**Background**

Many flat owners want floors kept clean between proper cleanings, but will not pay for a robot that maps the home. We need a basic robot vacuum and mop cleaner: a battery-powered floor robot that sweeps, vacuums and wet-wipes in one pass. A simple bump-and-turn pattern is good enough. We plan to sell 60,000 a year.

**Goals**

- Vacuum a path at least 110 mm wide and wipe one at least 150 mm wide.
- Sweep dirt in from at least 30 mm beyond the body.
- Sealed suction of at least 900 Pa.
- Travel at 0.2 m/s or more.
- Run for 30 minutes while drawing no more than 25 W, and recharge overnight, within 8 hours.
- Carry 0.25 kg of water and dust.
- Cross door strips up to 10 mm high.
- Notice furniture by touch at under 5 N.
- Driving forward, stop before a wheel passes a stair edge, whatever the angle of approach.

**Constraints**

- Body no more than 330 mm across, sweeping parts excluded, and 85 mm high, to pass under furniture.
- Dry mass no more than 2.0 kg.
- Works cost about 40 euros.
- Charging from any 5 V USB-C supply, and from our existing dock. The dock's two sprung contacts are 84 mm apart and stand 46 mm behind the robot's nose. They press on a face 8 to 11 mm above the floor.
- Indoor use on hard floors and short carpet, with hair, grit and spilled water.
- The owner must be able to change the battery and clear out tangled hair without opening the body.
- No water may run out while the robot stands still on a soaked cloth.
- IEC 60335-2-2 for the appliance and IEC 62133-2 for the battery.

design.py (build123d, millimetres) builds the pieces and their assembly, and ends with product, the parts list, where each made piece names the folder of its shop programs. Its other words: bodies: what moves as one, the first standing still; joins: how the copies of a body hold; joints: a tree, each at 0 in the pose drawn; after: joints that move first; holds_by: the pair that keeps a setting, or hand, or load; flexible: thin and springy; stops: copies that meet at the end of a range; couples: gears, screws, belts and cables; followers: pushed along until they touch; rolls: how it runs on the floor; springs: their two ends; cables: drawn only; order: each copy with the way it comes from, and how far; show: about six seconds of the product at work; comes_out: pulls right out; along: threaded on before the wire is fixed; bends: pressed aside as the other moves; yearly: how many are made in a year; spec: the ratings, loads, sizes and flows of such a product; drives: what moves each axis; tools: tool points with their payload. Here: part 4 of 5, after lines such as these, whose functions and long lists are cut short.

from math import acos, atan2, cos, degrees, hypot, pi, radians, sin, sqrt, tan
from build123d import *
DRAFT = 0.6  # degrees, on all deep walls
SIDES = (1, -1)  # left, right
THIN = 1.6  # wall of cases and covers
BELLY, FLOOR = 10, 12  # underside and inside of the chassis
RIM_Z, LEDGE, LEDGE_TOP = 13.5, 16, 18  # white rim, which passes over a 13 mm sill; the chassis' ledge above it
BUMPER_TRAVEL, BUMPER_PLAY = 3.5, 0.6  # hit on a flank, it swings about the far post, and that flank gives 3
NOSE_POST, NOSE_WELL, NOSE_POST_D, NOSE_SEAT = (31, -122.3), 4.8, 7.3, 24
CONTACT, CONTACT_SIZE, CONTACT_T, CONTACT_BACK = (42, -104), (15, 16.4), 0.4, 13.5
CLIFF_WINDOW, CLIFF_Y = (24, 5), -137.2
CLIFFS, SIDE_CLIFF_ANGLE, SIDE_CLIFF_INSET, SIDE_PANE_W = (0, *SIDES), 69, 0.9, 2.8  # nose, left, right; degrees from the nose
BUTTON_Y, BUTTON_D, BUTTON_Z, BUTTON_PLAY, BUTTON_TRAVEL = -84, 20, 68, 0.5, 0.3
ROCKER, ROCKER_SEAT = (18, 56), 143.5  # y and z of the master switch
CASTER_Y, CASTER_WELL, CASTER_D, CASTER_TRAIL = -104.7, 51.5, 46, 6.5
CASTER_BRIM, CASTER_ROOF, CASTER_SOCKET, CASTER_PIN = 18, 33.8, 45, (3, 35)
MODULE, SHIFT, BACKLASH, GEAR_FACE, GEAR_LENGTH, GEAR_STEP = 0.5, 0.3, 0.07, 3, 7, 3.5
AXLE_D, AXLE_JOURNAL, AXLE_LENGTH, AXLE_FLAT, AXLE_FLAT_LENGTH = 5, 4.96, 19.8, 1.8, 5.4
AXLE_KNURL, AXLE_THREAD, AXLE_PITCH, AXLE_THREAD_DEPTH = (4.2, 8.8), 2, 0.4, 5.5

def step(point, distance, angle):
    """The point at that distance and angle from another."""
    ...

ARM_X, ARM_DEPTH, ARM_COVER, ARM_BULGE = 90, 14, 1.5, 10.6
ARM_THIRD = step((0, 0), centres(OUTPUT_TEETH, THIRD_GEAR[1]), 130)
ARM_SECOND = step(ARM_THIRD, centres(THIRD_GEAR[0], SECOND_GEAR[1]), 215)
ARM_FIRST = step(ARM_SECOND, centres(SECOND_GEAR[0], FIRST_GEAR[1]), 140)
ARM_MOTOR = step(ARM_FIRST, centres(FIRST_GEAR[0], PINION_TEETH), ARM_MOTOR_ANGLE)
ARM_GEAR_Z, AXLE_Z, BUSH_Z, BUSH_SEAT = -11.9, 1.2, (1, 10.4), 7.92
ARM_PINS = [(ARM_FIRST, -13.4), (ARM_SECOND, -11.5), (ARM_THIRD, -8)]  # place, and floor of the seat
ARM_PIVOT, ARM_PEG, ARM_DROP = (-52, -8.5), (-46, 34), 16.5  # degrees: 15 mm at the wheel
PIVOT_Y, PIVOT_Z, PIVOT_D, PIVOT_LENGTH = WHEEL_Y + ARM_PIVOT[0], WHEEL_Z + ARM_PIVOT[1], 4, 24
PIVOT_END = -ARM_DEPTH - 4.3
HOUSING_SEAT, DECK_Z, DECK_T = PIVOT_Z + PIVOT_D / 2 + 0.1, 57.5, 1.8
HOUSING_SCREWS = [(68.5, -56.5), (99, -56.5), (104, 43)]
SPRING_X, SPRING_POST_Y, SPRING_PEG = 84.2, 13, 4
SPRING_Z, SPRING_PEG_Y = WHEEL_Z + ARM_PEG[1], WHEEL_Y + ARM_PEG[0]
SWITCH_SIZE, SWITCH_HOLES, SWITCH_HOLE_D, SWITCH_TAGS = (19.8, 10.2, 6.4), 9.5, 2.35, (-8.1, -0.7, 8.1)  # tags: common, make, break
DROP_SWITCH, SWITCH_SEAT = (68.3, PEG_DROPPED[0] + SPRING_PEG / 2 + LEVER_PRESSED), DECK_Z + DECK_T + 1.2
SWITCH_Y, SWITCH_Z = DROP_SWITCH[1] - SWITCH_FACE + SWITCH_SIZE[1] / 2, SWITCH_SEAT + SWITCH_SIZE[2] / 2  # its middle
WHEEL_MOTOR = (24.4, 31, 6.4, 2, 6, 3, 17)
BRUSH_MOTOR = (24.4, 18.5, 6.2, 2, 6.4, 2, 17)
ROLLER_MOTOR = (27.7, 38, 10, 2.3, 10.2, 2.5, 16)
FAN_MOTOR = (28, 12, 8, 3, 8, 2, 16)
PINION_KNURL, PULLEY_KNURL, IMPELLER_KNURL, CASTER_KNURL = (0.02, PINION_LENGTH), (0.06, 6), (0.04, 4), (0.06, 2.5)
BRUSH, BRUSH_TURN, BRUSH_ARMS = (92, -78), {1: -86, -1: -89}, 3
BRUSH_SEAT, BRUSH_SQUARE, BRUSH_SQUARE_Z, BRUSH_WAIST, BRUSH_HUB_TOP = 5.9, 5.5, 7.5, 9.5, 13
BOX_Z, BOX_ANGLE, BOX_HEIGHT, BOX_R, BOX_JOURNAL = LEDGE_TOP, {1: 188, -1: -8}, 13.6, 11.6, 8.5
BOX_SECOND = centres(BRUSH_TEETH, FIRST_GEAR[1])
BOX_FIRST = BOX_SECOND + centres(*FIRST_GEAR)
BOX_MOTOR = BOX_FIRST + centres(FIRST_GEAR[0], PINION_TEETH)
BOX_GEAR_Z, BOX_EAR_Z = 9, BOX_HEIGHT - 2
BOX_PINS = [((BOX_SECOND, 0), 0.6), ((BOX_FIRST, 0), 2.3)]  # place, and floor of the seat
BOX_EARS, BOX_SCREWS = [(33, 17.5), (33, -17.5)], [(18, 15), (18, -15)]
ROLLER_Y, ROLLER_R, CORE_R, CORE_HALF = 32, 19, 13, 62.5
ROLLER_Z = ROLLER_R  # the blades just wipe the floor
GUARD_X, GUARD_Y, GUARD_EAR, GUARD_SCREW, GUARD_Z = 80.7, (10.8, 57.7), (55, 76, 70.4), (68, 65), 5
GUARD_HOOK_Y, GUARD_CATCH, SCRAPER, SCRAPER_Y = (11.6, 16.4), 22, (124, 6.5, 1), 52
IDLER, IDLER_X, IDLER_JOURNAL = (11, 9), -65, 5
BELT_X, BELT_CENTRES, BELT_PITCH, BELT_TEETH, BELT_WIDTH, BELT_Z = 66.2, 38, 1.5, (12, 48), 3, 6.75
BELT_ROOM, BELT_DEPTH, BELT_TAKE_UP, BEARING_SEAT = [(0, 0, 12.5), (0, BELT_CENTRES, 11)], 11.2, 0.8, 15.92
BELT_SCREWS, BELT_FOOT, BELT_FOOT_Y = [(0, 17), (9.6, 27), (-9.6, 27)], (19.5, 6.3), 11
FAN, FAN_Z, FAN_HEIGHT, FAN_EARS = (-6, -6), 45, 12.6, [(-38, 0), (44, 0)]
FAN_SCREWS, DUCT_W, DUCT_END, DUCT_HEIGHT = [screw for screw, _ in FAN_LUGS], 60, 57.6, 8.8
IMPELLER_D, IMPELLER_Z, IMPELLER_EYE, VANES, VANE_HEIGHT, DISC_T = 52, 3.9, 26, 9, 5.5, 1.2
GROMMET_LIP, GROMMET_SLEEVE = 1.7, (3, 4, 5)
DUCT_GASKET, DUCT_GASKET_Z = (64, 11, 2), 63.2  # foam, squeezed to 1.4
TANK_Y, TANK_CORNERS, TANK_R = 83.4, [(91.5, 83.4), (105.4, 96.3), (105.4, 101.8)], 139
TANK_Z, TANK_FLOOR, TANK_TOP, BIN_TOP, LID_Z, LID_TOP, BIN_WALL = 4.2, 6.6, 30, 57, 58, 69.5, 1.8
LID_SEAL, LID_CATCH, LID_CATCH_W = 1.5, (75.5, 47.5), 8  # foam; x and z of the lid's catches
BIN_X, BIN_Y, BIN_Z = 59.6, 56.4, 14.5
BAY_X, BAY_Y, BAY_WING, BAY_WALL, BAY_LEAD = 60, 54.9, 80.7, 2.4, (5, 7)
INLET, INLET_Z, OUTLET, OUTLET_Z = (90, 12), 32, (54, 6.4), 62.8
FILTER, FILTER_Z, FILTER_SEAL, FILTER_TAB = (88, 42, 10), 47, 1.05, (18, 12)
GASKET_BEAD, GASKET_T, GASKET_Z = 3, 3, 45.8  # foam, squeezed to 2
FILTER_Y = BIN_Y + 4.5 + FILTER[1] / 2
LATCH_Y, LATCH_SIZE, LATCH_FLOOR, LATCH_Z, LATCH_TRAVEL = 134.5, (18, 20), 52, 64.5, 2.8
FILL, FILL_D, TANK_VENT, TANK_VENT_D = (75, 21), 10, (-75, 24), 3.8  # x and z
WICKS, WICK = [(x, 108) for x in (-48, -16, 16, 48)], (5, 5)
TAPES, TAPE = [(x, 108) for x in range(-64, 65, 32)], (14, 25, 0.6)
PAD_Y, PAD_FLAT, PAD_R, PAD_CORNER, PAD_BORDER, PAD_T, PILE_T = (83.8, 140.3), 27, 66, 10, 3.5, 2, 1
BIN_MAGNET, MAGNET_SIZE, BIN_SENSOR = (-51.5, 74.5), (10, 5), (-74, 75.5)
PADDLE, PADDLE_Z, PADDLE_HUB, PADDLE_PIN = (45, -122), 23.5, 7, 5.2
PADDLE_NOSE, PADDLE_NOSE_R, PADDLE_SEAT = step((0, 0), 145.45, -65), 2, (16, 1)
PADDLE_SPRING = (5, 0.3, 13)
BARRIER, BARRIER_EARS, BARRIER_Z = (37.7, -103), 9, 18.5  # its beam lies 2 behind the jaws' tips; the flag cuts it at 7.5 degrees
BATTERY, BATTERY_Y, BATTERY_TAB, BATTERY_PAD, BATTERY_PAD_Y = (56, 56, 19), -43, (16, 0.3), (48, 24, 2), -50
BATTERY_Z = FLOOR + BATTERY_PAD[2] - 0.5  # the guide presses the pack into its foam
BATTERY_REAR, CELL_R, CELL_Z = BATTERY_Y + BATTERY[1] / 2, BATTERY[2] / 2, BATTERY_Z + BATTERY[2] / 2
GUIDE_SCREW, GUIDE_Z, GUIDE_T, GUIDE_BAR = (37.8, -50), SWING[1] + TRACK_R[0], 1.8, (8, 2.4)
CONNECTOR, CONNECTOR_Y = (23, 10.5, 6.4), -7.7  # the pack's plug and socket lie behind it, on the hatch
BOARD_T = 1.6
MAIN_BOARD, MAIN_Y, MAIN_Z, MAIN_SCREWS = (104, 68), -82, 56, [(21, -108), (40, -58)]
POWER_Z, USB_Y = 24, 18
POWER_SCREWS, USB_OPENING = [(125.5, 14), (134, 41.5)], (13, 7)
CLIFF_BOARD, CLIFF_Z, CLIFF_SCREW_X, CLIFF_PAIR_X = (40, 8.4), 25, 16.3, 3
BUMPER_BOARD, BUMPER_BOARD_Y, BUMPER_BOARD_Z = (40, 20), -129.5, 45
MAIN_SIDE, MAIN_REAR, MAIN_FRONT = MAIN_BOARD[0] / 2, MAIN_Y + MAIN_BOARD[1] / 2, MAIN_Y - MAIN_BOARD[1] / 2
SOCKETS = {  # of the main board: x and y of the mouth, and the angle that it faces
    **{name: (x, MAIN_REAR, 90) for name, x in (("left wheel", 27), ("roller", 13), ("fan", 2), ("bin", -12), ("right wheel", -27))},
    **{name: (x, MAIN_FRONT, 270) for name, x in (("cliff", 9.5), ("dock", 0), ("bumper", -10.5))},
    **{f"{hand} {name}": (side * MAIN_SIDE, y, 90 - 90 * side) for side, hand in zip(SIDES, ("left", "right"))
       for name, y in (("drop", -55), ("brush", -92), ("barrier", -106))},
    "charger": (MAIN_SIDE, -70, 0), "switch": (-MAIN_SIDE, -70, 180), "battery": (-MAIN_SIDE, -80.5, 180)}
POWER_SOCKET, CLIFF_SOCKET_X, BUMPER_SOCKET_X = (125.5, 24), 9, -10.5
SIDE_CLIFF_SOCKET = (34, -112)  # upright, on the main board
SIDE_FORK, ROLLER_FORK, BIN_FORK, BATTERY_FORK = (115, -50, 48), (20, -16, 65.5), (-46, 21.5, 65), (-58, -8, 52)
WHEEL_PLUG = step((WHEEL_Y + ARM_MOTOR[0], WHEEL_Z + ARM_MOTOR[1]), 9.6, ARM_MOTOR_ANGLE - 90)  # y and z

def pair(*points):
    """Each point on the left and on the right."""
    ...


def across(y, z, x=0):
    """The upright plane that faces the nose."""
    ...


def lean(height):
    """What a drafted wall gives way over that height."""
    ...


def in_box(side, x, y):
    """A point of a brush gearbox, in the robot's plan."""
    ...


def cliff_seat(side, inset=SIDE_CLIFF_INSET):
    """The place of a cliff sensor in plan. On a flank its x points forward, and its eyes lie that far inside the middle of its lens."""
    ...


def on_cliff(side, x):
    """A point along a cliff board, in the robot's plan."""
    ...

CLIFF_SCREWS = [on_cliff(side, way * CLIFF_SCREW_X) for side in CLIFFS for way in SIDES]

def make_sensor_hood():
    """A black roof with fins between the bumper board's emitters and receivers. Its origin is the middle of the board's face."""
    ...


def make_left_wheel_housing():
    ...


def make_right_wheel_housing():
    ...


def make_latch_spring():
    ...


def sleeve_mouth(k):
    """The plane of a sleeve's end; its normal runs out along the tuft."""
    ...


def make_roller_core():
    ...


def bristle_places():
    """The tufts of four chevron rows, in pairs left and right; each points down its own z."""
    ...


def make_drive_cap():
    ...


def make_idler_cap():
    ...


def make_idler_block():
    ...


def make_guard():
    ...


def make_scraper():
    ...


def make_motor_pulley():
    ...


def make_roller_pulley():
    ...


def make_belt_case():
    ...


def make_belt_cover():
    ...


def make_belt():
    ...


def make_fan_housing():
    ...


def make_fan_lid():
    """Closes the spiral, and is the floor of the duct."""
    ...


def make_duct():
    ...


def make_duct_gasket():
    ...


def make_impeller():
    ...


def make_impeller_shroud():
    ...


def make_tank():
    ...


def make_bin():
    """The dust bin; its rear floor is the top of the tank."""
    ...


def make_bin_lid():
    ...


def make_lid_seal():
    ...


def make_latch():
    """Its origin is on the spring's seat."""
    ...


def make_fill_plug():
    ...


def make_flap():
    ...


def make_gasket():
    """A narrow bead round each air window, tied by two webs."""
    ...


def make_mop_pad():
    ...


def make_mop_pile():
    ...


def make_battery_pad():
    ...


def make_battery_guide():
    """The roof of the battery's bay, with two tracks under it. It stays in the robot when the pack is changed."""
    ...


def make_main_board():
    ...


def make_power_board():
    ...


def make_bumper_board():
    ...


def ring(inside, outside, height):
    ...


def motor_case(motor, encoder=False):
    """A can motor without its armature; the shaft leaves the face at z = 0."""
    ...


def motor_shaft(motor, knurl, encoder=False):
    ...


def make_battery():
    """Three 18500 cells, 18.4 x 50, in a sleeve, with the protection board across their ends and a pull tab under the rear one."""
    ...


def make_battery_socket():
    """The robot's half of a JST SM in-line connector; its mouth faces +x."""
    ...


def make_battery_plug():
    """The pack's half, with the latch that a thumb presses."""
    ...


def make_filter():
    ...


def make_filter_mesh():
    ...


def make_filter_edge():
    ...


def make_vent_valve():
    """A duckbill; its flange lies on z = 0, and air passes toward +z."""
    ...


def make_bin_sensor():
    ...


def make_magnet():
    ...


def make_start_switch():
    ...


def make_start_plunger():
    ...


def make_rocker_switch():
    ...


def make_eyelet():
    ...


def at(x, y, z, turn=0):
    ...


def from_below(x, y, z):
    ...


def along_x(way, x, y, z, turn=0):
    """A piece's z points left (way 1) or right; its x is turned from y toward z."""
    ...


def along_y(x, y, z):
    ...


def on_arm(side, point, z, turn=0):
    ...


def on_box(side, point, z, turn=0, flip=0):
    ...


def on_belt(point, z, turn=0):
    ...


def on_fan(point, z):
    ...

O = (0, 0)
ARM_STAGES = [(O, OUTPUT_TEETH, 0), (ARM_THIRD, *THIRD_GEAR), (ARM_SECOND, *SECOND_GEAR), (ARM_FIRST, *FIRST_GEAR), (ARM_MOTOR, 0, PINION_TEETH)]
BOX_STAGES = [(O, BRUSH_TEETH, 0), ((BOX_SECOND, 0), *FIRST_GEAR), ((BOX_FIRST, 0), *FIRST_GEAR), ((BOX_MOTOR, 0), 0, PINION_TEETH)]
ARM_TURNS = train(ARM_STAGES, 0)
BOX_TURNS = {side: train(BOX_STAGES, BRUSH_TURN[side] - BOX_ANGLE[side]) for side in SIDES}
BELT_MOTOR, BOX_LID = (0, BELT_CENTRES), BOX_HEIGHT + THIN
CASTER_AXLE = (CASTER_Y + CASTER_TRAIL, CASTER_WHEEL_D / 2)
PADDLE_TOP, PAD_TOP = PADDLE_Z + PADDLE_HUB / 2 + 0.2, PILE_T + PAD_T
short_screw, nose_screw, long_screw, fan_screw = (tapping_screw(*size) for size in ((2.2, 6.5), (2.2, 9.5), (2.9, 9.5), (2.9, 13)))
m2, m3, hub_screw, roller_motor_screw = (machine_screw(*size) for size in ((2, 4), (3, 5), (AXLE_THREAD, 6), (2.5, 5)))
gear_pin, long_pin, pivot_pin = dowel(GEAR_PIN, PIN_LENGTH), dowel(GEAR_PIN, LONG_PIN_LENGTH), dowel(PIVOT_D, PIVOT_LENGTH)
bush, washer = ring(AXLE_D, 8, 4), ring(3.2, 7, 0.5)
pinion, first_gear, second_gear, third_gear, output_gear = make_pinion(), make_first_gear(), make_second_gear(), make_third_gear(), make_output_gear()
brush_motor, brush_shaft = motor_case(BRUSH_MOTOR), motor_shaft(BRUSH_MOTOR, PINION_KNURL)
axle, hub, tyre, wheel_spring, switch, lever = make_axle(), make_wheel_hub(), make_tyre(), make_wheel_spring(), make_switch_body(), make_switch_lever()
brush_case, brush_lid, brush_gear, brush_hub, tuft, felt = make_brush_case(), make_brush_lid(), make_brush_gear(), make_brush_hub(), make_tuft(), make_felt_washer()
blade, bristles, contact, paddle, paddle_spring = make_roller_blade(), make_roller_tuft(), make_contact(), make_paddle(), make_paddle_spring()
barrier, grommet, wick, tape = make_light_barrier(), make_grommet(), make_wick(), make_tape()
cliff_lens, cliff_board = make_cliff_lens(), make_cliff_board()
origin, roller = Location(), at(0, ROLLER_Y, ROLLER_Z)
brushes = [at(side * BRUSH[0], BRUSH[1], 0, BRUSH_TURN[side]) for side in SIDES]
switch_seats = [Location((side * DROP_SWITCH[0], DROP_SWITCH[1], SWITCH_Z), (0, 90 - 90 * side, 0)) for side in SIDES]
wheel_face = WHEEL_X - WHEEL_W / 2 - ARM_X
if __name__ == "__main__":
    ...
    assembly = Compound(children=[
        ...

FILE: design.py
        *[on_arm(side, ARM_MOTOR, ARM_GEAR_Z - 0.3, ARM_TURNS[4]) * pinion for side in SIDES],  # Pinion
        *[on_arm(side, ARM_FIRST, ARM_GEAR_Z, ARM_TURNS[3]) * first_gear for side in SIDES],  # First gear
        *[on_arm(side, ARM_SECOND, ARM_GEAR_Z + GEAR_STEP, ARM_TURNS[2]) * second_gear for side in SIDES],  # Second gear
        *[on_arm(side, ARM_THIRD, ARM_GEAR_Z + 2 * GEAR_STEP, ARM_TURNS[1]) * third_gear for side in SIDES],  # Third gear
        *[on_arm(side, O, AXLE_Z + AXLE_KNURL[0] - 0.2) * output_gear for side in SIDES],  # Output gear
        *[on_arm(side, *seat) * gear_pin for side in SIDES for seat in ARM_PINS[:2]],  # Gear pin
        *[on_arm(side, *ARM_PINS[2]) * long_pin for side in SIDES],  # Long gear pin
        *[on_arm(side, ARM_PIVOT, PIVOT_END) * pivot_pin for side in SIDES],  # Pivot pin
        *[on_arm(side, O, z) * bush for side in SIDES for z in BUSH_Z],  # Bush
        *[on_arm(side, O, AXLE_Z) * axle for side in SIDES],  # Axle
        *[on_arm(side, O, wheel_face) * hub for side in SIDES],  # Wheel hub
        *[on_arm(side, O, wheel_face) * tyre for side in SIDES],  # Tyre
        *[on_arm(side, O, AXLE_Z + AXLE_LENGTH + THIN) * hub_screw for side in SIDES],  # Hub screw
        origin * make_left_wheel_housing(),  # Left wheel housing-1
        origin * make_right_wheel_housing(),  # Right wheel housing-1
        *[at(*p, HOUSING_SEAT + 2.4) * long_screw for p in pair(*HOUSING_SCREWS)],  # Housing screw
        *[along_y(side * SPRING_X, SPRING_PEG_Y + SPRING_PEG / 2, SPRING_Z) * wheel_spring for side in SIDES],  # Wheel spring
        *[place * switch for place in switch_seats],  # Drop switch
        *[place * lever for place in switch_seats],  # Drop switch lever

        *[on_box(side, O, 0) * brush_case for side in SIDES],  # Brush case
        *[on_box(side, O, BOX_HEIGHT) * brush_lid for side in SIDES],  # Brush lid
        *[on_box(side, p, BOX_LID) * short_screw for side in SIDES for p in BOX_SCREWS],  # Brush lid screw
        *[on_box(side, p, BOX_HEIGHT) * long_screw for side in SIDES for p in BOX_EARS],  # Brush case screw
        *[on_box(side, (BOX_MOTOR, 0), BOX_LID, 90, 180) * brush_motor for side in SIDES],  # Brush motor
        *[on_box(side, (BOX_MOTOR, 0), BOX_LID, 0, 180) * brush_shaft for side in SIDES],  # Brush motor shaft
        *[on_box(side, (BOX_MOTOR, way * BRUSH_MOTOR[6] / 2), BOX_HEIGHT, 0, 180) * m2 for side in SIDES for way in SIDES],  # Brush motor screw
        *[on_box(side, (BOX_MOTOR, 0), BOX_HEIGHT - 0.4, BOX_TURNS[side][3], 180) * pinion for side in SIDES],  # Pinion
        *[on_box(side, (BOX_FIRST, 0), BOX_GEAR_Z + GEAR_STEP, BOX_TURNS[side][2], 180) * first_gear for side in SIDES],  # First gear
        *[on_box(side, (BOX_SECOND, 0), BOX_GEAR_Z, BOX_TURNS[side][1], 180) * first_gear for side in SIDES],  # First gear
        *[on_box(side, O, 0, BOX_TURNS[side][0]) * brush_gear for side in SIDES],  # Brush gear
        *[on_box(side, *seat) * gear_pin for side in SIDES for seat in BOX_PINS],  # Gear pin
        *[place * brush_hub for place in brushes],  # Brush hub
        *[place * sleeve_mouth(k).location * tuft for place in brushes for k in range(BRUSH_ARMS)],  # Tuft
        *[at(*p, BRUSH_HUB_TOP - 0.3) * felt for p in pair(BRUSH)],  # Felt washer
        *[from_below(*p, BRUSH_SEAT) * long_screw for p in pair(BRUSH)],  # Brush screw

        roller * make_roller_core(),  # Roller core-1
        *[roller * Rot(turn, 0, 0) * blade for turn in (0, 180)],  # Roller blade
        *[roller * place * bristles for place in bristle_places()],  # Roller tuft
        along_x(1, CORE_HALF, ROLLER_Y, ROLLER_Z, 90) * make_drive_cap(),  # Drive cap-1
        along_x(-1, -CORE_HALF, ROLLER_Y, ROLLER_Z, 90) * make_idler_cap(),  # Idler cap-1
        along_x(-1, IDLER_X, ROLLER_Y, ROLLER_Z) * make_idler_block(),  # Idler block-1
        origin * make_guard(),  # Guard-1
        across(SCRAPER_Y + SCRAPER[2] / 2, GUARD_Z + 2 - SCRAPER[1] / 2).location * make_scraper(),  # Scraper-1
        *[from_below(*p, BELLY) * long_screw for p in pair(GUARD_SCREW)],  # Guard screw
        on_belt(O, 0) * make_belt_case(),  # Belt case-1
        on_belt(O, BELT_DEPTH) * make_belt_cover(),  # Belt cover-1
        *[on_belt(p, BELT_DEPTH + 1.5) * short_screw for p in BELT_SCREWS],  # Belt cover screw
        *[at(BELT_X + BELT_FOOT[1], ROLLER_Y + way * BELT_FOOT[0], ROLLER_Z + BELT_FOOT_Y + 2.4) * long_screw for way in SIDES],  # Belt case screw
        on_belt(BELT_MOTOR, 0) * motor_case(ROLLER_MOTOR),  # Roller motor-1
        on_belt(BELT_MOTOR, 0) * motor_shaft(ROLLER_MOTOR, PULLEY_KNURL),  # Roller motor shaft-1
        *[on_belt(p, THIN) * roller_motor_screw for p in pair((ROLLER_MOTOR[6] / 2, BELT_CENTRES))],  # Roller motor screw
        on_belt(BELT_MOTOR, BELT_Z - 2.75) * make_motor_pulley(),  # Motor pulley-1
        on_belt(O, 0) * make_roller_pulley(),  # Roller pulley-1
        on_belt(O, BELT_Z) * make_belt(),  # Belt-1
        on_belt(O, 1) * ring(8, 10.6, 5),  # Bearing inner ring-1
        on_belt(O, 1) * ring(11, 16, 5),  # Bearing outer ring-1

        on_fan(O, 0) * make_fan_housing(),  # Fan housing-1
        on_fan(O, FAN_HEIGHT) * make_fan_lid(),  # Fan lid-1
        on_fan(O, FAN_HEIGHT + THIN) * make_duct(),  # Duct-1
        on_fan(O, IMPELLER_Z) * make_impeller(),  # Impeller-1
        on_fan(O, IMPELLER_Z + DISC_T + VANE_HEIGHT) * make_impeller_shroud(),  # Impeller shroud-1
        on_fan(O, 0) * motor_case(FAN_MOTOR),  # Fan motor-1
        on_fan(O, 0) * motor_shaft(FAN_MOTOR, IMPELLER_KNURL),  # Fan motor shaft-1
        *[on_fan(p, THIN) * m2 for p in pair((FAN_MOTOR[6] / 2, 0))],  # Fan motor screw
        *[on_fan(p, FAN_HEIGHT + THIN) * short_screw for p in FAN_SCREWS],  # Fan lid screw
        *[on_fan(p, 0) * grommet for p in FAN_EARS],  # Grommet
        *[on_fan(p, -GROMMET_LIP) * ring(*GROMMET_SLEEVE) for p in FAN_EARS],  # Grommet sleeve
        *[on_fan(p, THIN + GROMMET_LIP) * washer for p in FAN_EARS],  # Washer
        *[on_fan(p, THIN + GROMMET_LIP + 0.5) * fan_screw for p in FAN_EARS],  # Fan screw
        across(BAY_Y - lean(GASKET_Z - FLOOR) + GASKET_T, GASKET_Z).location * Rot(DRAFT, 0, 0) * make_gasket(),  # Gasket-1
        across(BAY_Y - BAY_WALL + lean(DUCT_GASKET_Z - FLOOR) - 0.05, DUCT_GASKET_Z, FAN[0]).location * Rot(-DRAFT, 0, 0) * make_duct_gasket(),  # Duct gasket-1

        origin * make_tank(),  # Tank-1
        origin * make_bin(),  # Bin-1
        origin * make_bin_lid(),  # Bin lid-1
        at(0, FILTER_Y, FILTER_Z) * make_filter(),  # Filter-1
        at(0, FILTER_Y, FILTER_Z) * make_filter_mesh(),  # Filter mesh-1
        at(0, FILTER_Y, FILTER_Z) * make_filter_edge(),  # Filter edge-1
        at(0, 0, LID_Z - LID_SEAL) * make_lid_seal(),  # Lid seal-1
        across(BIN_Y + BIN_WALL + lean(BIN_TOP - INLET_Z - 1) + 0.5, INLET_Z + 1).location * Rot(DRAFT, 0, 0) * make_flap(),  # Inlet flap-1
        at(*BIN_MAGNET, BIN_Z + BIN_WALL) * make_magnet(),  # Bin magnet-1
        at(0, LATCH_Y, LATCH_Z) * make_latch(),  # Latch-1
        at(0, LATCH_Y, LATCH_FLOOR) * make_latch_spring(),  # Latch spring-1
        from_below(0, LATCH_Y, LATCH_FLOOR - THIN) * washer,  # Latch washer-1
        from_below(0, LATCH_Y, LATCH_FLOOR - THIN - 0.5) * short_screw,  # Latch screw-1
        along_y(FILL[0], TANK_Y + lean(BIN_TOP - FILL[1]), FILL[1]) * make_fill_plug(),  # Fill plug-1
        along_y(TANK_VENT[0], TANK_Y + lean(BIN_TOP - TANK_VENT[1]), TANK_VENT[1]) * make_vent_valve(),  # Vent valve-1
        *[at(*p, PAD_TOP) * wick for p in WICKS],  # Wick
        at(0, 0, TANK_Z) * make_eyelet(),  # Pull eyelet-1
        *[at(*p, TANK_Z - TAPE[2]) * tape for p in TAPES],  # Hook tape
        *[at(*p, PAD_TOP) * tape for p in TAPES],  # Loop tape
        at(0, 0, PILE_T) * make_mop_pad(),  # Mop pad-1
        origin * make_mop_pile(),  # Mop pile-1

        at(0, BATTERY_PAD_Y, FLOOR) * make_battery_pad(),  # Battery pad-1
        at(0, BATTERY_Y, BATTERY_Z) * make_battery(),  # Battery-1
        at(0, CONNECTOR_Y, FLOOR) * make_battery_socket(),  # Battery socket-1
        at(0, CONNECTOR_Y, FLOOR) * make_battery_plug(),  # Battery plug-1
        origin * make_battery_guide(),  # Battery guide-1
        *[at(*p, GUIDE_Z + GUIDE_BAR[1]) * long_screw for p in pair(GUIDE_SCREW)],  # Guide screw
        at(0, MAIN_Y, MAIN_Z) * make_main_board(),  # Main board-1
        *[at(*p, MAIN_Z + BOARD_T) * long_screw for p in pair(*MAIN_SCREWS)],  # Board screw
        at(0, BUTTON_Y, MAIN_Z + BOARD_T) * make_start_switch(),  # Start switch-1
        at(0, BUTTON_Y, MAIN_Z + BOARD_T) * make_start_plunger(),  # Start plunger-1
        at(0, 0, POWER_Z) * make_power_board(),  # Power board-1
        *[at(*p, POWER_Z + BOARD_T) * short_screw for p in POWER_SCREWS],  # Small board screw
        *[cliff_seat(side) * from_below(0, 0, CLIFF_Z + BOARD_T) * cliff_board for side in CLIFFS],  # Cliff board
        *[at(*p, CLIFF_Z + BOARD_T) * short_screw for p in CLIFF_SCREWS],  # Small board screw
        across(BUMPER_BOARD_Y, BUMPER_BOARD_Z + BUMPER_BOARD[1] / 2).location * make_bumper_board(),  # Bumper board-1

        across(BUMPER_BOARD_Y - BOARD_T, BUMPER_BOARD_Z + BUMPER_BOARD[1] / 2).location * make_sensor_hood(),  # Sensor hood-1
        at(*BIN_SENSOR, FLOOR) * make_bin_sensor(),  # Bin sensor-1
        along_x(-1, -ROCKER_SEAT, *ROCKER, 90) * make_rocker_switch(),  # Master switch-1
    ])


def made(name, material, finish, **more):
    return {name: {"folder": name.lower().replace(" ", "_"), "material": material, "finish": finish, **more}}


def each(names, material, finish):
    return {key: value for name in names for key, value in made(name, material, finish).items()}


def motor_unit(name, title, motor, grams):
    thread, spacing = motor[5:]
    taps = [{"male": False, "d": thread, "pitch": {2: 0.4, 2.5: 0.45, 3: 0.5}[thread], "from": [x, 0, 0], "to": [x, 0, -4]}
            for x in (spacing / 2, -spacing / 2)]
    return {name: {"bought": title, "material": "steel", "finish": "zinc steel", "grams": grams, "threads": taps},
            name + " shaft": {"bought": title, "material": "steel", "finish": "steel"}}


def copies(name, *numbers):
    return [f"{name}-{n}" for n in numbers]


def of_side(name, k, count=1, skip=0):
    """The copies of a piece on the left (k = 1) or right (k = 2)."""
    return copies(name, *range(skip + (k - 1) * count + 1, skip + k * count + 1))


def put(names, way=None, travel=30, **more):
    return {"put": [names] if isinstance(names, str) else names, **({"from": way, "travel": travel} if way else {}), **more}


def hinge(name, on, moves, point, axis, **more):
    return {"name": name, "type": "hinge", "on": on, "moves": moves, "at": list(point), "axis": axis, **more}


ABOVE, BELOW, AHEAD, BEHIND, LEFT, RIGHT = [0, 0, 1], [0, 0, -1], [0, -1, 0], [0, 1, 0], [1, 0, 0], [-1, 0, 0]
WHITE, BLACK, BLUE, NATURAL, DARK = "#f0f0ee plastic", "#232324 plastic", "#08468c plastic", "#ece8d8 plastic", "#120e12 plastic"
HANDS = [(1, 1, "left"), (2, -1, "right")]
bodies, joints, couples, joins, drives, stops, followers, springs, modules = {"frame": ["Chassis-1"]}, [], [], [], [], [], [], [], []

for k, side, hand in HANDS:
    out, inward = [side, 0, 0], [-side, 0, 0]
    case, cover, housing = (f"{hand.title()} {name}-1" for name in ("gear case", "gear cover", "wheel housing"))
    arm, wheel, brush = f"{hand} arm", f"{hand} wheel", f"{hand} brush"
    (inner_bush, outer_bush), pins = of_side("Bush", k, 2), [*of_side("Gear pin", k, 2), f"Long gear pin-{k}"]

    # Wheel module: 4,600 rpm and 1.9 N mm at the motor on 11.1 V, 63:1 at 66 % efficiency, 0.25 m/s
    # Each pinion is pressed on while the tail of the motor's shaft stands on an anvil, which spares its bearings
    gears = [f"Output gear-{k}", f"Third gear-{k}", f"Second gear-{k}", f"First gear-{k}", f"Pinion-{k}"]
    shafts = [wheel, f"{hand} third gear", f"{hand} second gear", f"{hand} first gear", f"{hand} wheel rotor"]
    bodies[arm] = [case, cover, inner_bush, outer_bush, *pins, f"Pivot pin-{k}", f"Wheel motor-{k}",
                   *of_side("Wheel motor screw", k, 2), *of_side("Cover screw", k, 3)]
    bodies.update({body: [gear] for body, gear in zip(shafts, gears)})
    bodies[wheel] += [f"Axle-{k}", f"Wheel hub-{k}", f"Tyre-{k}", f"Hub screw-{k}"]
    bodies[shafts[-1]] += [f"Wheel motor shaft-{k}"]
    joints.append(hinge(f"{hand} suspension", "frame", arm, (side * ARM_X, PIVOT_Y, PIVOT_Z), LEFT, range=[-ARM_DROP, 0], lifted=True))
    joints += [hinge(body, arm, body, on_arm(side, stage[0], 0).position, LEFT) for body, stage in zip(shafts, ARM_STAGES)]
    couples += [{"follows": shafts[n + 1], "drive": shafts[n], "ratio": -ARM_STAGES[n][1] / ARM_STAGES[n + 1][2],
                 "between": [gears[n + 1], gears[n]]} for n in range(4)]
    drives.append({"joint": wheel, "by": [f"Wheel motor-{k}", f"Wheel motor shaft-{k}"], "rated": 0.08, "peak": 0.3, "speed": 440})
    stops += [{"joint": f"{hand} suspension", "at": 0, "between": [case, housing]},
              {"joint": f"{hand} suspension", "at": -ARM_DROP, "between": [case, "Chassis-1"]}]
    springs.append({"copy": f"Wheel spring-{k}", "from": [arm, [side * SPRING_X, SPRING_PEG_Y + SPRING_PEG / 2, SPRING_Z]],
                    "to": ["frame", [side * SPRING_X, SPRING_POST_Y - SPRING_PEG / 2, SPRING_Z]]})
    joins += [[copy, case, "press"] for copy in (*pins, inner_bush, f"Pivot pin-{k}")]
    joins += [[outer_bush, cover, "press"], [f"Pinion-{k}", f"Wheel motor shaft-{k}", "press"], [f"Output gear-{k}", f"Axle-{k}", "press"],
              [f"Tyre-{k}", f"Wheel hub-{k}", "overmould"], [f"Drop switch-{k}", housing, "snap"]]
    modules += [{"group": f"{hand} axle", "steps": [put(f"Axle-{k}"), put(f"Output gear-{k}", inward)]},
                {"group": f"{hand} cover", "steps": [put(cover), put(outer_bush, inward)]},
                {"group": wheel, "steps": [put(f"Wheel hub-{k}"), put(f"Tyre-{k}", inward)]},  # the tyre is moulded on, not pushed on
                {"group": arm, "steps": [put(case), put(pins, out), put(inner_bush, out), put([f"Wheel motor-{k}", f"Wheel motor shaft-{k}"], inward),
                                         put(of_side("Wheel motor screw", k, 2), out),
                                         *[put(gear, out, 35) for gear in gears[:0:-1]], put(f"@{hand} axle", out),
                                         put(f"@{hand} cover", out), put(of_side("Cover screw", k, 3), out),
                                         put(f"Pivot pin-{k}", inward), put(f"@{wheel}", out), put(f"Hub screw-{k}", out)]},
                {"group": f"{hand} housing", "steps": [put(housing), put([f"Drop switch-{k}", f"Drop switch lever-{k}"], ABOVE)]}]

    # Side brush: 4,600 rpm and 1.3 N mm at the motor on 11.1 V, 31.5:1 at 73 % efficiency
    gears = [f"Brush gear-{k}", f"First gear-{k + 4}", f"First gear-{k + 2}", f"Pinion-{k + 2}"]
    shafts = [brush, f"{hand} brush second gear", f"{hand} brush first gear", f"{hand} brush rotor"]
    pins, tufts = of_side("Gear pin", k, 2, 4), of_side("Tuft", k, BRUSH_ARMS)
    bodies.update({body: [gear] for body, gear in zip(shafts, gears)})
    bodies[brush] += [f"Brush hub-{k}", f"Brush screw-{k}", f"Felt washer-{k}", *tufts]
    bodies[shafts[-1]] += [f"Brush motor shaft-{k}"]
    joints += [hinge(body, "frame", body, on_box(side, stage[0], 5).position, ABOVE) for body, stage in zip(shafts, BOX_STAGES)]
    couples += [{"follows": shafts[n + 1], "drive": shafts[n], "ratio": -BOX_STAGES[n][1] / BOX_STAGES[n + 1][2],
                 "between": [gears[n + 1], gears[n]]} for n in range(3)]
    drives.append({"joint": brush, "by": [f"Brush motor-{k}", f"Brush motor shaft-{k}"], "rated": 0.03, "peak": 0.09, "speed": 875})
    joins += [[pin, f"Brush case-{k}", "press"] for pin in pins] + [[copy, f"Brush hub-{k}", "overmould"] for copy in tufts]
    joins.append([f"Pinion-{k + 2}", f"Brush motor shaft-{k}", "press"])
    modules += [{"group": f"{hand} brush lid", "steps": [put(f"Brush lid-{k}"), put([f"Brush motor-{k}", f"Brush motor shaft-{k}"], ABOVE),
                                                         put(of_side("Brush motor screw", k, 2), BELOW), put(gears[3], BELOW)]},
                {"group": f"{hand} gearbox", "steps": [put(f"Brush case-{k}"), put(pins, ABOVE), *[put(gear, ABOVE) for gear in gears[:3]],
                                                       put(f"@{hand} brush lid", ABOVE), put(of_side("Brush lid screw", k, 2), ABOVE)]},
                # The hub is moulded round the tufts; they aren't pushed in
                {"group": brush, "steps": [put(f"Brush hub-{k}"), *[put(copy, list(sleeve_mouth(n).z_dir.rotate(Axis.Z, BRUSH_TURN[side])), 15)
                                                                    for n, copy in enumerate(tufts)]]}]

    # Bumper paddle
    bodies[f"{hand} paddle"] = [f"Paddle-{k}"]
    joints.append(hinge(f"{hand} paddle", "frame", f"{hand} paddle", (side * PADDLE[0], PADDLE[1], PADDLE_Z), [0, 0, side], range=[0, 17]))
    followers.append({"joint": f"{hand} paddle", "between": [f"Paddle-{k}", "Bumper-1"], "toward": -1})
    seat = [side * (PADDLE[0] + PADDLE_SEAT[0]), PADDLE[1] + PADDLE_SEAT[1], PADDLE_Z]
    springs.append({"copy": f"Paddle spring-{k}", "from": [f"{hand} paddle", seat], "to": ["frame", [seat[0], seat[1] + PADDLE_SPRING[2], PADDLE_Z]]})

BRISTLES, BLADES = copies("Roller tuft", *range(1, len(bristle_places()) + 1)), copies("Roller blade", 1, 2)
FILTER_PARTS = ["Filter-1", "Filter mesh-1", "Filter edge-1"]
LENSES, CLIFF_BOARDS = copies("Cliff lens", 1, 2, 3), copies("Cliff board", 1, 2, 3)
HOOKS, LOOPS, DRIPS = (copies(name, *range(1, count + 1))
                       for name, count in (("Hook tape", len(TAPES)), ("Loop tape", len(TAPES)), ("Wick", len(WICKS))))


def half_turn(first, last):
    """The stations at which a flat lead turns over between two others; each also says how fast its row swings round."""
    (a, run, row, _), b = first, last[0]
    shares = (0.25, 0.5, 0.75)
    rows = [row.rotate(Axis((0, 0, 0), run), 90 - 90 * cos(pi * share)) for share in shares]
    return [(a + (b - a) * share, run, row, run.cross(row) * (pi * pi / 2 * sin(pi * share) / (b - a).length)) for share, row in zip(shares, rows)]


def lead(colours, d, *way, row=(1, 0, 0), start="frame", twist=0):
    """Wires side by side along straight runs, with bends of over three diameters between them. They end in that row,
    the first on pin 1; twist: the bend after which they turn over."""
    colours, corners = colours.split(), [Vector(p) for p in way]
    offsets = [(n - (len(colours) - 1) / 2) * (d + 0.1) for n in range(len(colours))]
    runs = [(b - a).normalized() for a, b in zip(corners, corners[1:])]
    row = Vector(row)
    stations = [(corners[-1], runs[-1], row)]
    for corner, before, after in list(zip(corners[1:], runs, runs[1:]))[::-1]:
        bend = before.get_angle(after)
        reach = (3.2 * d + offsets[-1] * row.cross(after.cross(before).normalized()).length) * tan(radians(bend) / 2)
        turned = row.rotate(Axis((0, 0, 0), after.cross(before)), bend)
        stations[:0], row = [(corner - before * reach, before, turned), (corner + after * reach, after, row)], turned
    stations = [(*station, Vector()) for station in [(corners[0], runs[0], row), *stations]]
    if twist:
        near = [(place, run, -across, swing) for place, run, across, swing in stations[:2 * twist + 1]]
        far = stations[len(near):]
        stations = near + half_turn(near[-1], far[0]) + far
    return [{"d": d, "finish": f"{colour} plastic",
             "through": [["frame" if n else start, [round(v, 2) for v in place + across * shift], [round(v, 3) for v in (run + swing * shift).normalized()]]
                         for n, (place, run, across, swing) in enumerate(stations)]}
            for colour, shift in zip(colours, offsets)]


def into(name, run, across=0):
    """The last corner of a lead, and its end in a socket of the main board."""
    x, y, facing = SOCKETS[name]
    mouth = step((x, y), across, facing + 90)
    return [(*step(mouth, reach, facing), SOCKET_Z) for reach in (run, -1)]


# Supply rails
#   BAT    11.1 V, 3 A fuse, from the battery by an in-line connector behind the hatch; charged at 12.6 V, up to 0.35 A by the power board
#          (5 V from USB-C or from the dock's pads), whose own comparators stop the charger when the pack's thermistor is under 0 or over 45 C
#   VM     11.1 V, 2.2 A running, from BAT through the master switch, which cuts all drives
#   +3V3   3.3 V, 110 mA, from VM by an MCP1703A
#   +3V3S  3.3 V, 90 mA, for all sensors; the controller switches it off at rest and on a low battery, and the robot then takes 0.15 mA
# Loads and sensors, each with its socket on the main board
#   wheel motors and encoders   DRV8870 bridges, 0.40 A limit; 5-core leads      left wheel, right wheel
#   side brush motors           one AO3400 switch for both; two wires each       left brush, right brush
#   roller motor, fan motor     an AO3400 switch each; two wires each            roller, fan
#   wheel drop switches         either stops the drives; two wires each          left drop, right drop
#   bumper light barriers       controller inputs; 3-core leads                  left barrier, right barrier
#   bin reed sensor             drop switches' input, by 10k; 2-core lead        bin
#   three cliff boards          pulsed emitters, an input each; 4-core leads     cliff, and an upright socket for each flank
#   bumper board                pulsed emitters; 7-core lead                     bumper
#   power board                 no driving while plugged in; 5-core lead         charger
# Motors, switches and charging pads come with their leads soldered on, and each lead ends in a keyed plug: JST PH on the motors,
# GH on the drop switches and the bin sensor, XH on battery, master switch and charger, so that none of these fits a motor's socket.
# Leads between boards join pin 1 to pin 1; those of the two boards at the nose make a half turn for it. The right charging pad is plus.
SOCKET_Z, GH_PITCH, POLES = MAIN_Z + BOARD_T + 2.6, 1.25, ((1, "red"), (-1, "black"))
THREE_CORES, FOUR_CORES, FIVE_CORES, BATTERY_CORES = "red black yellow", "red black yellow blue", "red black yellow white blue", "red yellow black"
FORK_X, FORK_Y, FORK_Z = SIDE_FORK
CONNECTOR_END, CONNECTOR_Z = CONNECTOR[0] / 2 - 1, FLOOR + CONNECTOR[2] / 2
(SLACK_X, _, SLACK_Z), BATTERY_IN = BATTERY_FORK, SOCKETS["battery"][1]
cables = [
    # Both of the battery's leads have slack, so that the connector can be drawn out of the hatch and parted by hand
    *lead(BATTERY_CORES, 1.6, (-10, BATTERY_REAR - 0.5, CELL_Z), (-10, CONNECTOR_Y, CELL_Z), (18, CONNECTOR_Y, 27.5),
          (18, CONNECTOR_Y, CONNECTOR_Z), (CONNECTOR_END, CONNECTOR_Y, CONNECTOR_Z), row=BEHIND),
    *lead(BATTERY_CORES, 1.6, (-CONNECTOR_END, CONNECTOR_Y, CONNECTOR_Z), (-17, CONNECTOR_Y, CONNECTOR_Z), (-17, CONNECTOR_Y, 28),
          (-26, CONNECTOR_Y, 28), (-36, 4, 28), (-45, 4, 28), (-45, 4, SLACK_Z), (SLACK_X, 4, SLACK_Z), (SLACK_X, -50, SLACK_Z),
          (-84, -62, SLACK_Z), (-84, BATTERY_IN, SLACK_Z), (-74, BATTERY_IN, SLACK_Z), *into("battery", 14), row=AHEAD),
    *lead(FIVE_CORES, 1.1, (*POWER_SOCKET, POWER_Z + BOARD_T + 5), (*POWER_SOCKET, FORK_Z), (POWER_SOCKET[0], -28, FORK_Z),
          (FORK_X, FORK_Y + 6, FORK_Z), (FORK_X, FORK_Y - 8, FORK_Z), (100, -66, 56), *into("charger", 24), row=BEHIND),
    *lead("yellow black", 0.9, (BIN_SENSOR[0] - 7, BIN_SENSOR[1], FLOOR + 2), (-86, BIN_SENSOR[1], FLOOR + 2), (-86, 72, BIN_FORK[2]),
          (BIN_FORK[0], 30, BIN_FORK[2]), (BIN_FORK[0], -28, BIN_FORK[2]), (-12, -38, 64), *into("bin", 4), row=RIGHT),
    *lead(FOUR_CORES, 0.9, (CLIFF_SOCKET_X, CLIFF_Y, CLIFF_Z + BOARD_T + 4), (CLIFF_SOCKET_X, CLIFF_Y, 42.4),
          (CLIFF_SOCKET_X, -123, 42.4), *into("cliff", 7), twist=2),
    *lead(FIVE_CORES + " green orange", 0.9, (BUMPER_SOCKET_X, -133.2, BUMPER_BOARD_Z + BUMPER_BOARD[1] - 1.5), (BUMPER_SOCKET_X, -133.2, 69),
          (BUMPER_SOCKET_X, -129, 69), *into("bumper", 2.5), twist=2),
]
for side, colour in POLES:
    pole, pad, terminal = ROCKER[1] + 3.5 * side, -side * (CONTACT[0] + 9.6), FAN[0] + side * (FAN_MOTOR[0] / 2 - 3.5)
    tag_x, tag_y, lane = BELT_X - ROLLER_MOTOR[1] - 1.8, ROLLER_Y - side * (ROLLER_MOTOR[0] / 2 - 3.5), ROLLER_FORK[2] - side
    fan_x, fan_y, fan_z = 31 - 0.8 * side, 0.3 - 0.8 * side, 51 + 0.8 * side  # the fan's wires pass round the battery's bay
    tab, down, up, low, high = 15.5 - ROCKER_SEAT, 3 - 3 * side, 3 * side - 17, 25 + 3 * side, FORK_Z + 1.2 * side
    cables += [
        # The loop lets the shell be held 120 above the chassis while the switch is plugged in
        *lead("red", 1.6, (tab, ROCKER[0] - 2.4, pole), (tab, down, pole), (tab, down, low), (tab, up, low), (tab, up, high), (tab, -28, high),
              (-FORK_X, FORK_Y + 6, high), (-FORK_X, FORK_Y - 8, high), (-100, -68 - side, 58 + side), *into("switch", 22, 1.25 * side)),
        *lead(colour, 1.2, (tag_x, tag_y, ROLLER_Z + BELT_CENTRES + 0.3), (tag_x, tag_y, lane), (tag_x, 8, lane),
              (ROLLER_FORK[0], -6, lane), (ROLLER_FORK[0], -24, lane), (13 + side, -34, 64 - side), *into("roller", 6, -side)),
        *lead(colour, 1.2, (terminal, FAN[1] + 1.2, 31.8), (terminal, fan_y, 31.8), (fan_x, fan_y, 31.8), (fan_x, -20, 31.8), (fan_x, -20, fan_z),
              (18, -42, fan_z), (2 + side, -42, fan_z), *into("fan", 6, -side)),
        *lead(colour, 1.2, (pad, CONTACT[1], CONTACT_BACK + CONTACT_T), (pad, CONTACT[1], 21), (-side * 50, -112, 46),
              (-side * 20, -118, 50), (-side, -122, 50), *into("dock", 6, -side)),
    ]
for k, side, hand in HANDS:
    plug_x, (plug_y, plug_z), (socket_x, socket_y, _) = side * (ARM_X - ARM_DEPTH - WHEEL_MOTOR[1] - 6), WHEEL_PLUG, SOCKETS[f"{hand} wheel"]
    loop_x, eye, upright = plug_x - side * 5.5, on_cliff(side, CLIFF_SOCKET_X), (side * SIDE_CLIFF_SOCKET[0], SIDE_CLIFF_SOCKET[1])
    cables += [
        # The loop beside the battery's bay gives the arm its slack
        *lead(FIVE_CORES, 0.9, (plug_x, plug_y, plug_z), (loop_x, plug_y, plug_z), (loop_x, plug_y, plug_z + 10), (loop_x, plug_y + 10, plug_z + 10),
              (loop_x, plug_y + 10, SOCKET_Z), (socket_x, plug_y + 2, SOCKET_Z), into(f"{hand} wheel", 0)[1], row=RIGHT, start=f"{hand} arm"),
        *lead(FOUR_CORES, 0.9, (*eye, CLIFF_Z + BOARD_T + 4), (*eye, 68.5), (*upright, 68.5), (*upright, MAIN_Z + BOARD_T + 5), row=(-side, 0, 0)),
        *lead(THREE_CORES, 0.9, (side * (BARRIER[0] - 3), BARRIER[1], BARRIER_Z + 10), (side * (BARRIER[0] - 3), BARRIER[1], 42),
              (side * 62, -104, 42), *into(f"{hand} barrier", 10), row=(0, side, 0)),
    ]
    for (way, colour), tag in zip(POLES, SWITCH_TAGS):  # common and make: the contact closes when the wheel drops
        (x, y), z = in_box(side, BOX_MOTOR, way * side * (BRUSH_MOTOR[0] / 2 - 3.5)), BOX_Z + BOX_LID + BRUSH_MOTOR[1] + 1.5
        tag_x, tag_y = side * (DROP_SWITCH[0] + tag), SWITCH_Y + SWITCH_SIZE[1] / 2 + 2.4
        cables += [
            *lead(colour, 1, (x + side, y, z), (side * (64 - 2 * way), y, z), *into(f"{hand} brush", 12 - 2 * way, -way * side)),
            *lead("blue", 1, (tag_x, tag_y, SWITCH_Z + 0.8), (tag_x, tag_y, 69.5), (tag_x, -40, 69.5),
                  *into(f"{hand} drop", abs(tag_x) - MAIN_SIDE, way * side * GH_PITCH / 2)),
        ]

product = {
    "name": "Robot vacuum and mop",
    "yearly": 60000,
    "pieces": {
        **each(["Chassis", "Hatch", "Left wheel housing", "Right wheel housing", "Left gear case", "Right gear case",
                "Left gear cover", "Right gear cover", "Wheel hub",
                "Roller core", "Drive cap", "Belt case", "Fan housing", "Battery guide", "Sensor hood"], "ABS", BLACK),
        **each(["Top shell", "Top panel", "Left rim", "Right rim", "Bumper", "Bumper strip"], "ABS", WHITE),
        **each(["Tank", "Bin", "Bin lid"], "ABS", BLUE),
        **each(["Fan lid", "Duct", "Impeller", "Impeller shroud"], "ABS", "#9a9c9e plastic"),
        **each(["Bumper window", "Cliff lens"], "PC", DARK),
        **each(["First gear", "Third gear", "Motor pulley", "Roller pulley", "Paddle"], "acetal (POM)", NATURAL),
        **each(["Brush case", "Brush lid", "Idler block", "Latch", "Caster swivel", "Caster roller", "Caster cap"], "acetal (POM)", BLACK),
        **made("Guard", "PA6-GF30", BLACK),
        **each(["Second gear", "Output gear"], "PA6", NATURAL),
        **each(["Main board", "Power board", "Cliff board", "Bumper board"], "FR4", "#14479c plastic"),
        **each(["Wheel spring", "Paddle spring"], "spring steel", "steel"),
        **each(["Scraper"], "rubber NR", "black rubber"),
        **made("Tyre", "TPE", "#262627 rubber"),
        # The seals are soft polyurethane foam, 10 kPa at 30 %: the cartridge clicks home with about 11 N
        **each(["Gasket", "Duct gasket", "Lid seal", "Battery pad"], "foam", "#303030 foam"),
        **each(["Wick"], "felt", "#e6e2d6 felt"),
        **each(["Felt washer"], "felt", "#303030 felt"),
        **each(["Mop pad", "Mop pile"], "fabric", "#4a8ccb fabric"),
        **each(["Brush gear", "Idler cap", "Belt cover"], "PA6", BLACK),
        **made("Button", "PC", "#c8ccd0 plastic"),
        **made("Brush hub", "TPU", "#1c1c1d plastic"),
        **made("Roller blade", "rubber NR", "#e0a41c rubber"),
        **made("Inlet flap", "rubber NR", "black rubber", flexible=True),
        **made("Fill plug", "silicone", "#08468c rubber"),
        **made("Pinion", "brass C360", "brass"),
        **made("Axle", "free-cutting steel 11SMnPb30", "zinc steel", threads=[
            {"male": False, "d": AXLE_THREAD, "pitch": AXLE_PITCH, "from": [0, 0, AXLE_LENGTH], "to": [0, 0, AXLE_LENGTH - AXLE_THREAD_DEPTH]}]),
        **made("Caster stem", "cold-heading steel C10C", "zinc steel"),
        **made("Charging pad", "brass C260", "#c9c4b6 nickel", set=True),
        **made("Bumper spring", "stainless spring steel 301", "stainless steel", flexible=True),
        **made("Latch spring", "stainless steel 304", "stainless steel"),
        **motor_unit("Wheel motor", "DC motor 370, 12 V 3 W, 5000 rpm, knurled shaft, with Hall encoder", WHEEL_MOTOR, 54),
        **motor_unit("Brush motor", "DC motor 310, 12 V 1.5 W, 5000 rpm, knurled shaft, with PTC against stall", BRUSH_MOTOR, 27),
        **motor_unit("Roller motor", "DC motor 385, 12 V 9 W, 6500 rpm free, 43 N mm at stall, knurled shaft, with PTC", ROLLER_MOTOR, 70),
        **motor_unit("Fan motor", "brushless DC motor 2812, 12 V 12 W, 17000 rpm, knurled shaft, with driver that holds 15700 rpm", FAN_MOTOR, 31),
        **{name: {"bought": "TAPPING 2.9x9.5", "finish": "blackened steel"} for name in ("Shell screw", "Rim screw", "Guard screw", "Brush screw")},
        **{name: {"bought": "TAPPING 2.9x9.5"} for name in ("Housing screw", "Brush case screw", "Belt case screw", "Board screw", "Guide screw")},
        **{name: {"bought": "TAPPING 2.2x6.5"} for name in ("Cover screw", "Brush lid screw", "Belt cover screw",
                                                            "Fan lid screw", "Barrier screw", "Spring screw", "Small board screw")},
        "Nose screw": {"bought": "TAPPING 2.2x9.5", "finish": "blackened steel"},
        "Paddle screw": {"bought": "TAPPING 2.2x6.5"},
        "Latch screw": {"bought": "TAPPING 2.2x6.5", "finish": "stainless steel"},
        "Fan screw": {"bought": "TAPPING 2.9x13"},
        # The five kinds of metric screw come with a thread-locking patch, which is not drawn
        "Wheel motor screw": {"bought": "ISO7045 M3x5"},
        "Roller motor screw": {"bought": "ISO7045 M2.5x5"},
        "Brush motor screw": {"bought": "ISO7045 M2x4"},
        "Fan motor screw": {"bought": "ISO7045 M2x4"},
        "Hub screw": {"bought": "ISO7045 M2x6"},
        "Washer": {"bought": "ISO7089 M3"},
        "Latch washer": {"bought": "ISO7089 M3", "finish": "stainless steel"},
        "Gear pin": {"bought": "ISO2338 2x12"},
        "Long gear pin": {"bought": "ISO2338 2x20"},
        "Pivot pin": {"bought": "ISO2338 4x24"},
        "Caster axle": {"bought": "steel pin 3 x 35, knurled at one end", "material": "steel", "finish": "zinc steel", "grams": 1.9},
        "Caster clip": {"bought": "DIN6799 3.2"},
        "Bearing inner ring": {"bought": "BEARING 688"},
        "Bearing outer ring": {"bought": "BEARING 688"},
        "Bin magnet": {"bought": "MAGNET 10x5"},
        "Master switch": {"bought": "SWITCH rocker"},
        "Bush": {"bought": "sintered bronze bush 5 x 8 x 4, oil filled", "material": "sintered bronze", "finish": "bronze", "grams": 0.8},
        "Belt": {"bought": "toothed belt 1.5GT, 82 teeth, 3 wide", "material": "rubber", "finish": "black rubber", "grams": 0.5},
        "Tuft": {"bought": "nylon bristle tuft, 48 long", "material": "PA6", "finish": "#151516 plastic", "grams": 0.3},
        "Roller tuft": {"bought": "nylon bristle tuft with wire staple, 10 long", "material": "PA6", "finish": "#19191a plastic", "grams": 0.04},
        "Vent valve": {"bought": "silicone duckbill valve 4 mm, opens at 0.4 kPa", "material": "silicone", "finish": "#08468c rubber", "grams": 0.1},
        "Grommet": {"bought": "silicone anti-vibration grommet 4 x 6.5 x 8.8", "material": "silicone", "finish": "#808488 rubber", "grams": 0.3},
        "Grommet sleeve": {"bought": "brass spacer sleeve 3 x 4 x 5", "material": "brass", "finish": "brass", "grams": 0.2},
        **{name: {"bought": "pleated filter E11 with nylon mesh, pull tab and foam edge, 88 x 42 x 10", "material": material,
                  "finish": f"{colour} {material}", "grams": grams}
           for name, material, colour, grams in (("Filter", "paper", "#f4f4f0", 9), ("Filter mesh", "fabric", "#b8bcc0", 1),
                                                 ("Filter edge", "foam", "#303030", 0.2))},
        "Hook tape": {"bought": "hook-and-loop tape 14 x 25", "material": "fabric", "finish": "#dddddd fabric", "grams": 0.2},
        "Loop tape": {"bought": "hook-and-loop tape 14 x 25", "material": "fabric", "finish": "#dddddd fabric", "grams": 0.2},
        "Pull eyelet": {"bought": "closed oval eyelet 16 x 4.4", "material": "stainless steel 304", "finish": "stainless steel",
                        "inside": "blackened steel", "grams": 0.5},
        "Battery": {"bought": "lithium-ion battery pack 3 x 18500, 11.1 V 1800 mAh, with protection board, fuse, thermistor and pull tab",
                    "finish": "#2456b0 plastic", "grams": 112},
        **{name: {"bought": "in-line connector JST SM, 3 ways, 3 A", "material": "PA6", "finish": "black plastic", "grams": 0.8}
           for name in ("Battery socket", "Battery plug")},
        "Drop switch": {"bought": "lever microswitch 19.8 x 6.4, 30 V 0.1 A, 0.5 N", "material": "PA6", "finish": "black plastic", "grams": 1.6},
        "Drop switch lever": {"bought": "lever microswitch 19.8 x 6.4, 30 V 0.1 A, 0.5 N", "material": "stainless steel 304",
                              "finish": "stainless steel", "grams": 0.2, "flexible": True},
        "Start switch": {"bought": "tactile switch 6 x 6 x 5, 12 V 50 mA", "material": "PA6", "finish": "black plastic", "grams": 0.2},
        "Start plunger": {"bought": "tactile switch 6 x 6 x 5, 12 V 50 mA", "material": "PA6", "finish": "black plastic", "grams": 0.05},
        "Light barrier": {"bought": "slotted photo-interrupter sensor with leads, 3.3 V", "material": "PC", "finish": "black plastic", "grams": 1.5},
        "Bin sensor": {"bought": "reed sensor 14 x 3.5 x 4 with leads, 30 V 0.1 A", "material": "ABS", "finish": "black plastic", "grams": 0.5},
    },
    "bodies": {
        **bodies,
        "caster": ["Caster swivel-1", "Caster stem-1", "Caster clip-1", "Caster axle-1"],
        "caster roller": ["Caster roller-1", "Caster cap-1"],
        "roller": ["Roller core-1", *BLADES, *BRISTLES, "Drive cap-1", "Idler cap-1", "Roller pulley-1", "Bearing inner ring-1"],
        "roller rotor": ["Roller motor shaft-1", "Motor pulley-1"],
        "fan": ["Impeller-1", "Impeller shroud-1", "Fan motor shaft-1"],
        "bumper": ["Bumper-1", "Bumper strip-1", "Bumper window-1", *copies("Rim screw", 1, 2)],
        "cartridge": ["Tank-1", "Bin-1", "Bin lid-1", "Lid seal-1", *FILTER_PARTS, "Inlet flap-1", "Bin magnet-1",
                      "Latch spring-1", "Fill plug-1", "Vent valve-1", "Pull eyelet-1",
                      "Mop pad-1", "Mop pile-1", *DRIPS, *HOOKS, *LOOPS],
        "latch": ["Latch-1", "Latch screw-1", "Latch washer-1"],
        "button": ["Button-1", "Start plunger-1"],  # the button only rests on the plunger
    },
    "joins": [
        *joins,
        *[[copy, "Chassis-1", "stake"] for copy in copies("Charging pad", 1, 2)],
        *[[copy, "Chassis-1", "glue"] for copy in (*LENSES, "Gasket-1", "Duct gasket-1", "Battery pad-1", "Bin sensor-1")],
        ["Hatch-1", "Chassis-1", "snap"], ["Guard-1", "Chassis-1", "snap"], ["Scraper-1", "Guard-1", "glue"],
        ["Top panel-1", "Top shell-1", "glue"], ["Master switch-1", "Top shell-1", "snap"], ["Start switch-1", "Main board-1", "solder"],
        ["Bumper window-1", "Bumper-1", "glue"], ["Sensor hood-1", "Bumper board-1", "glue"],
        ["Caster stem-1", "Caster swivel-1", "press"], ["Caster axle-1", "Caster swivel-1", "press"], ["Caster cap-1", "Caster roller-1", "weld"],
        *[[copy, "Roller core-1", "glue"] for copy in BLADES], *[[copy, "Roller core-1", "press"] for copy in BRISTLES],
        ["Drive cap-1", "Roller core-1", "glue"], ["Idler cap-1", "Roller core-1", "glue"], ["Motor pulley-1", "Roller motor shaft-1", "press"],
        ["Bearing outer ring-1", "Belt case-1", "press"], ["Bearing inner ring-1", "Roller pulley-1", "press"],
        ["Impeller-1", "Fan motor shaft-1", "press"], ["Impeller shroud-1", "Impeller-1", "weld"], ["Duct-1", "Fan lid-1", "weld"],
        ["Tank-1", "Bin-1", "weld"], ["Bin lid-1", "Bin-1", "snap"], ["Lid seal-1", "Bin lid-1", "glue"], ["Filter edge-1", "Bin lid-1", "press"],
        ["Inlet flap-1", "Bin-1", "glue"], ["Bin magnet-1", "Bin-1", "glue"], ["Pull eyelet-1", "Tank-1", "glue"],
        *[[copy, "Tank-1", "press"] for copy in ("Fill plug-1", "Vent valve-1", *DRIPS)],  # soft, and squeezed in their holes
        *[[copy, "Tank-1", "glue"] for copy in HOOKS],
        *[[copy, "Mop pad-1", "sew"] for copy in ("Mop pile-1", *LOOPS)],
    ],
    "joints": [
        *joints,
        hinge("caster swivel", "frame", "caster", (0, CASTER_Y, CASTER_ROOF), ABOVE),
        hinge("caster roller", "caster", "caster roller", (0, *CASTER_AXLE), LEFT),
        hinge("roller", "frame", "roller", (0, ROLLER_Y, ROLLER_Z), LEFT),
        hinge("roller rotor", "frame", "roller rotor", on_belt(BELT_MOTOR, 0).position, LEFT),
        hinge("fan", "frame", "fan", (*FAN, FAN_Z), ABOVE),
        {"name": "bumper", "type": "slide", "on": "frame", "moves": "bumper", "at": [0, NOSE_POST[1], LEDGE_TOP],
         "axis": BEHIND, "range": [0, BUMPER_TRAVEL]},  # it also swings 1.3 degrees about either post, and then works one paddle
        {"name": "button", "type": "slide", "on": "frame", "moves": "button", "at": [0, BUTTON_Y, BUTTON_Z],
         "axis": BELOW, "range": [-BUTTON_PLAY, BUTTON_TRAVEL],
         "holds_by": ["Start plunger-1", "Start switch-1"]},
        {"name": "cartridge", "type": "slide", "on": "frame", "moves": "cartridge", "at": [0, TANK_Y, BIN_Z],
         "axis": BEHIND, "range": [0, 100], "comes_out": True,
         "after": {"latch": LATCH_TRAVEL}, "holds_by": ["Latch-1", "Top shell-1"]},
        {"name": "latch", "type": "slide", "on": "cartridge", "moves": "latch", "at": [0, LATCH_Y, LATCH_Z],
         "axis": BELOW, "range": [0, LATCH_TRAVEL]},
    ],
    "stops": [
        *stops,
        *[{"joint": "bumper", "at": end, "between": ["Bumper-1", "Chassis-1"]} for end in (0, BUMPER_TRAVEL)],
        {"joint": "button", "at": -BUTTON_PLAY, "between": ["Button-1", "Top shell-1"]},
        {"joint": "button", "at": BUTTON_TRAVEL, "between": ["Start plunger-1", "Start switch-1"]},
        {"joint": "latch", "at": 0, "between": ["Latch washer-1", "Bin lid-1"]},
        {"joint": "latch", "at": LATCH_TRAVEL, "between": ["Latch-1", "Bin lid-1"]},
    ],
    "couples": [*couples, {"follows": "roller rotor", "drive": "roller", "between": ["Motor pulley-1", "Roller pulley-1"], "belt": "Belt-1"}],
    "followers": followers,
    "springs": [*springs, {"copy": "Latch spring-1", "from": ["cartridge", [0, LATCH_Y, LATCH_FLOOR]], "to": ["latch", [0, LATCH_Y, LATCH_Z]]}],
    "bends": [["Bumper spring-1", "Bumper-1"], ["Drop switch lever-1", "Left gear case-1"], ["Drop switch lever-2", "Right gear case-1"]],
    "drives": [
        *drives,
        # On 11.1 V the motor runs free at 6,050 rpm and stalls at 40 N mm; at 11 N mm it turns 4,400 rpm on 0.7 A; 4:1 at 90 % efficiency
        {"joint": "roller", "by": ["Roller motor-1", "Roller motor shaft-1"], "rated": 0.04, "peak": 0.12, "speed": 6600},
        {"joint": "fan", "by": ["Fan motor-1", "Fan motor shaft-1"], "rated": 0.005, "peak": 0.012, "speed": 94000},  # 15,700 rpm on 11.1 V, about 1,100 Pa
    ],
    "cables": cables,
    "tools": [{"on": "Tank-1", "at": [0, WICKS[0][1], TANK_TOP / 2], "payload_kg": 0.25}],  # water and dust; they tip the weight onto the pad
    "rolls": {"along": AHEAD, "wheels": [["left wheel", "Tyre-1"], ["right wheel", "Tyre-2"], ["caster roller", "Caster roller-1"]]},
    "order": [
        *modules,
        {"group": "caster roller", "steps": [put("Caster roller-1"), put("Caster cap-1", RIGHT)]},
        {"group": "caster", "steps": [put("Caster swivel-1"), put("Caster stem-1", ABOVE),
                                      put("@caster roller", BELOW), put("Caster axle-1", LEFT, 45)]},
        {"group": "bumper", "steps": [put("Bumper-1"), put("Bumper window-1", BEHIND)]},
        {"group": "belt drive", "steps": [put("Belt case-1"), put(["Bearing outer ring-1", "Bearing inner ring-1"], LEFT),
                                          put(["Roller motor-1", "Roller motor shaft-1"], RIGHT),
                                          put(copies("Roller motor screw", 1, 2), LEFT), put("Motor pulley-1", LEFT),
                                          put("Belt-1", LEFT), put("Roller pulley-1", LEFT),  # its teeth slide into the slack belt
                                          put("Belt cover-1", LEFT), put(copies("Belt cover screw", 1, 2, 3), LEFT)]},
        {"group": "impeller", "steps": [put("Impeller-1"), put("Impeller shroud-1", ABOVE)]},
        {"group": "duct", "steps": [put("Fan lid-1"), put("Duct-1", ABOVE)]},
        {"group": "fan", "steps": [put("Fan housing-1"), put(["Fan motor-1", "Fan motor shaft-1"], BELOW),
                                   put(copies("Fan motor screw", 1, 2), ABOVE), put("@impeller", ABOVE),
                                   put("@duct", ABOVE), put(copies("Fan lid screw", *range(1, len(FAN_SCREWS) + 1)), ABOVE),
                                   put(copies("Grommet", 1, 2), BELOW), put(copies("Grommet sleeve", 1, 2), BELOW)]},
        {"group": "bumper board", "steps": [put("Bumper board-1"), put("Sensor hood-1", AHEAD)]},
        {"group": "top shell", "steps": [put("Top shell-1"), put("Master switch-1", RIGHT)]},
        {"group": "main board", "steps": [put("Main board-1"), put(["Start switch-1", "Start plunger-1"], ABOVE)]},
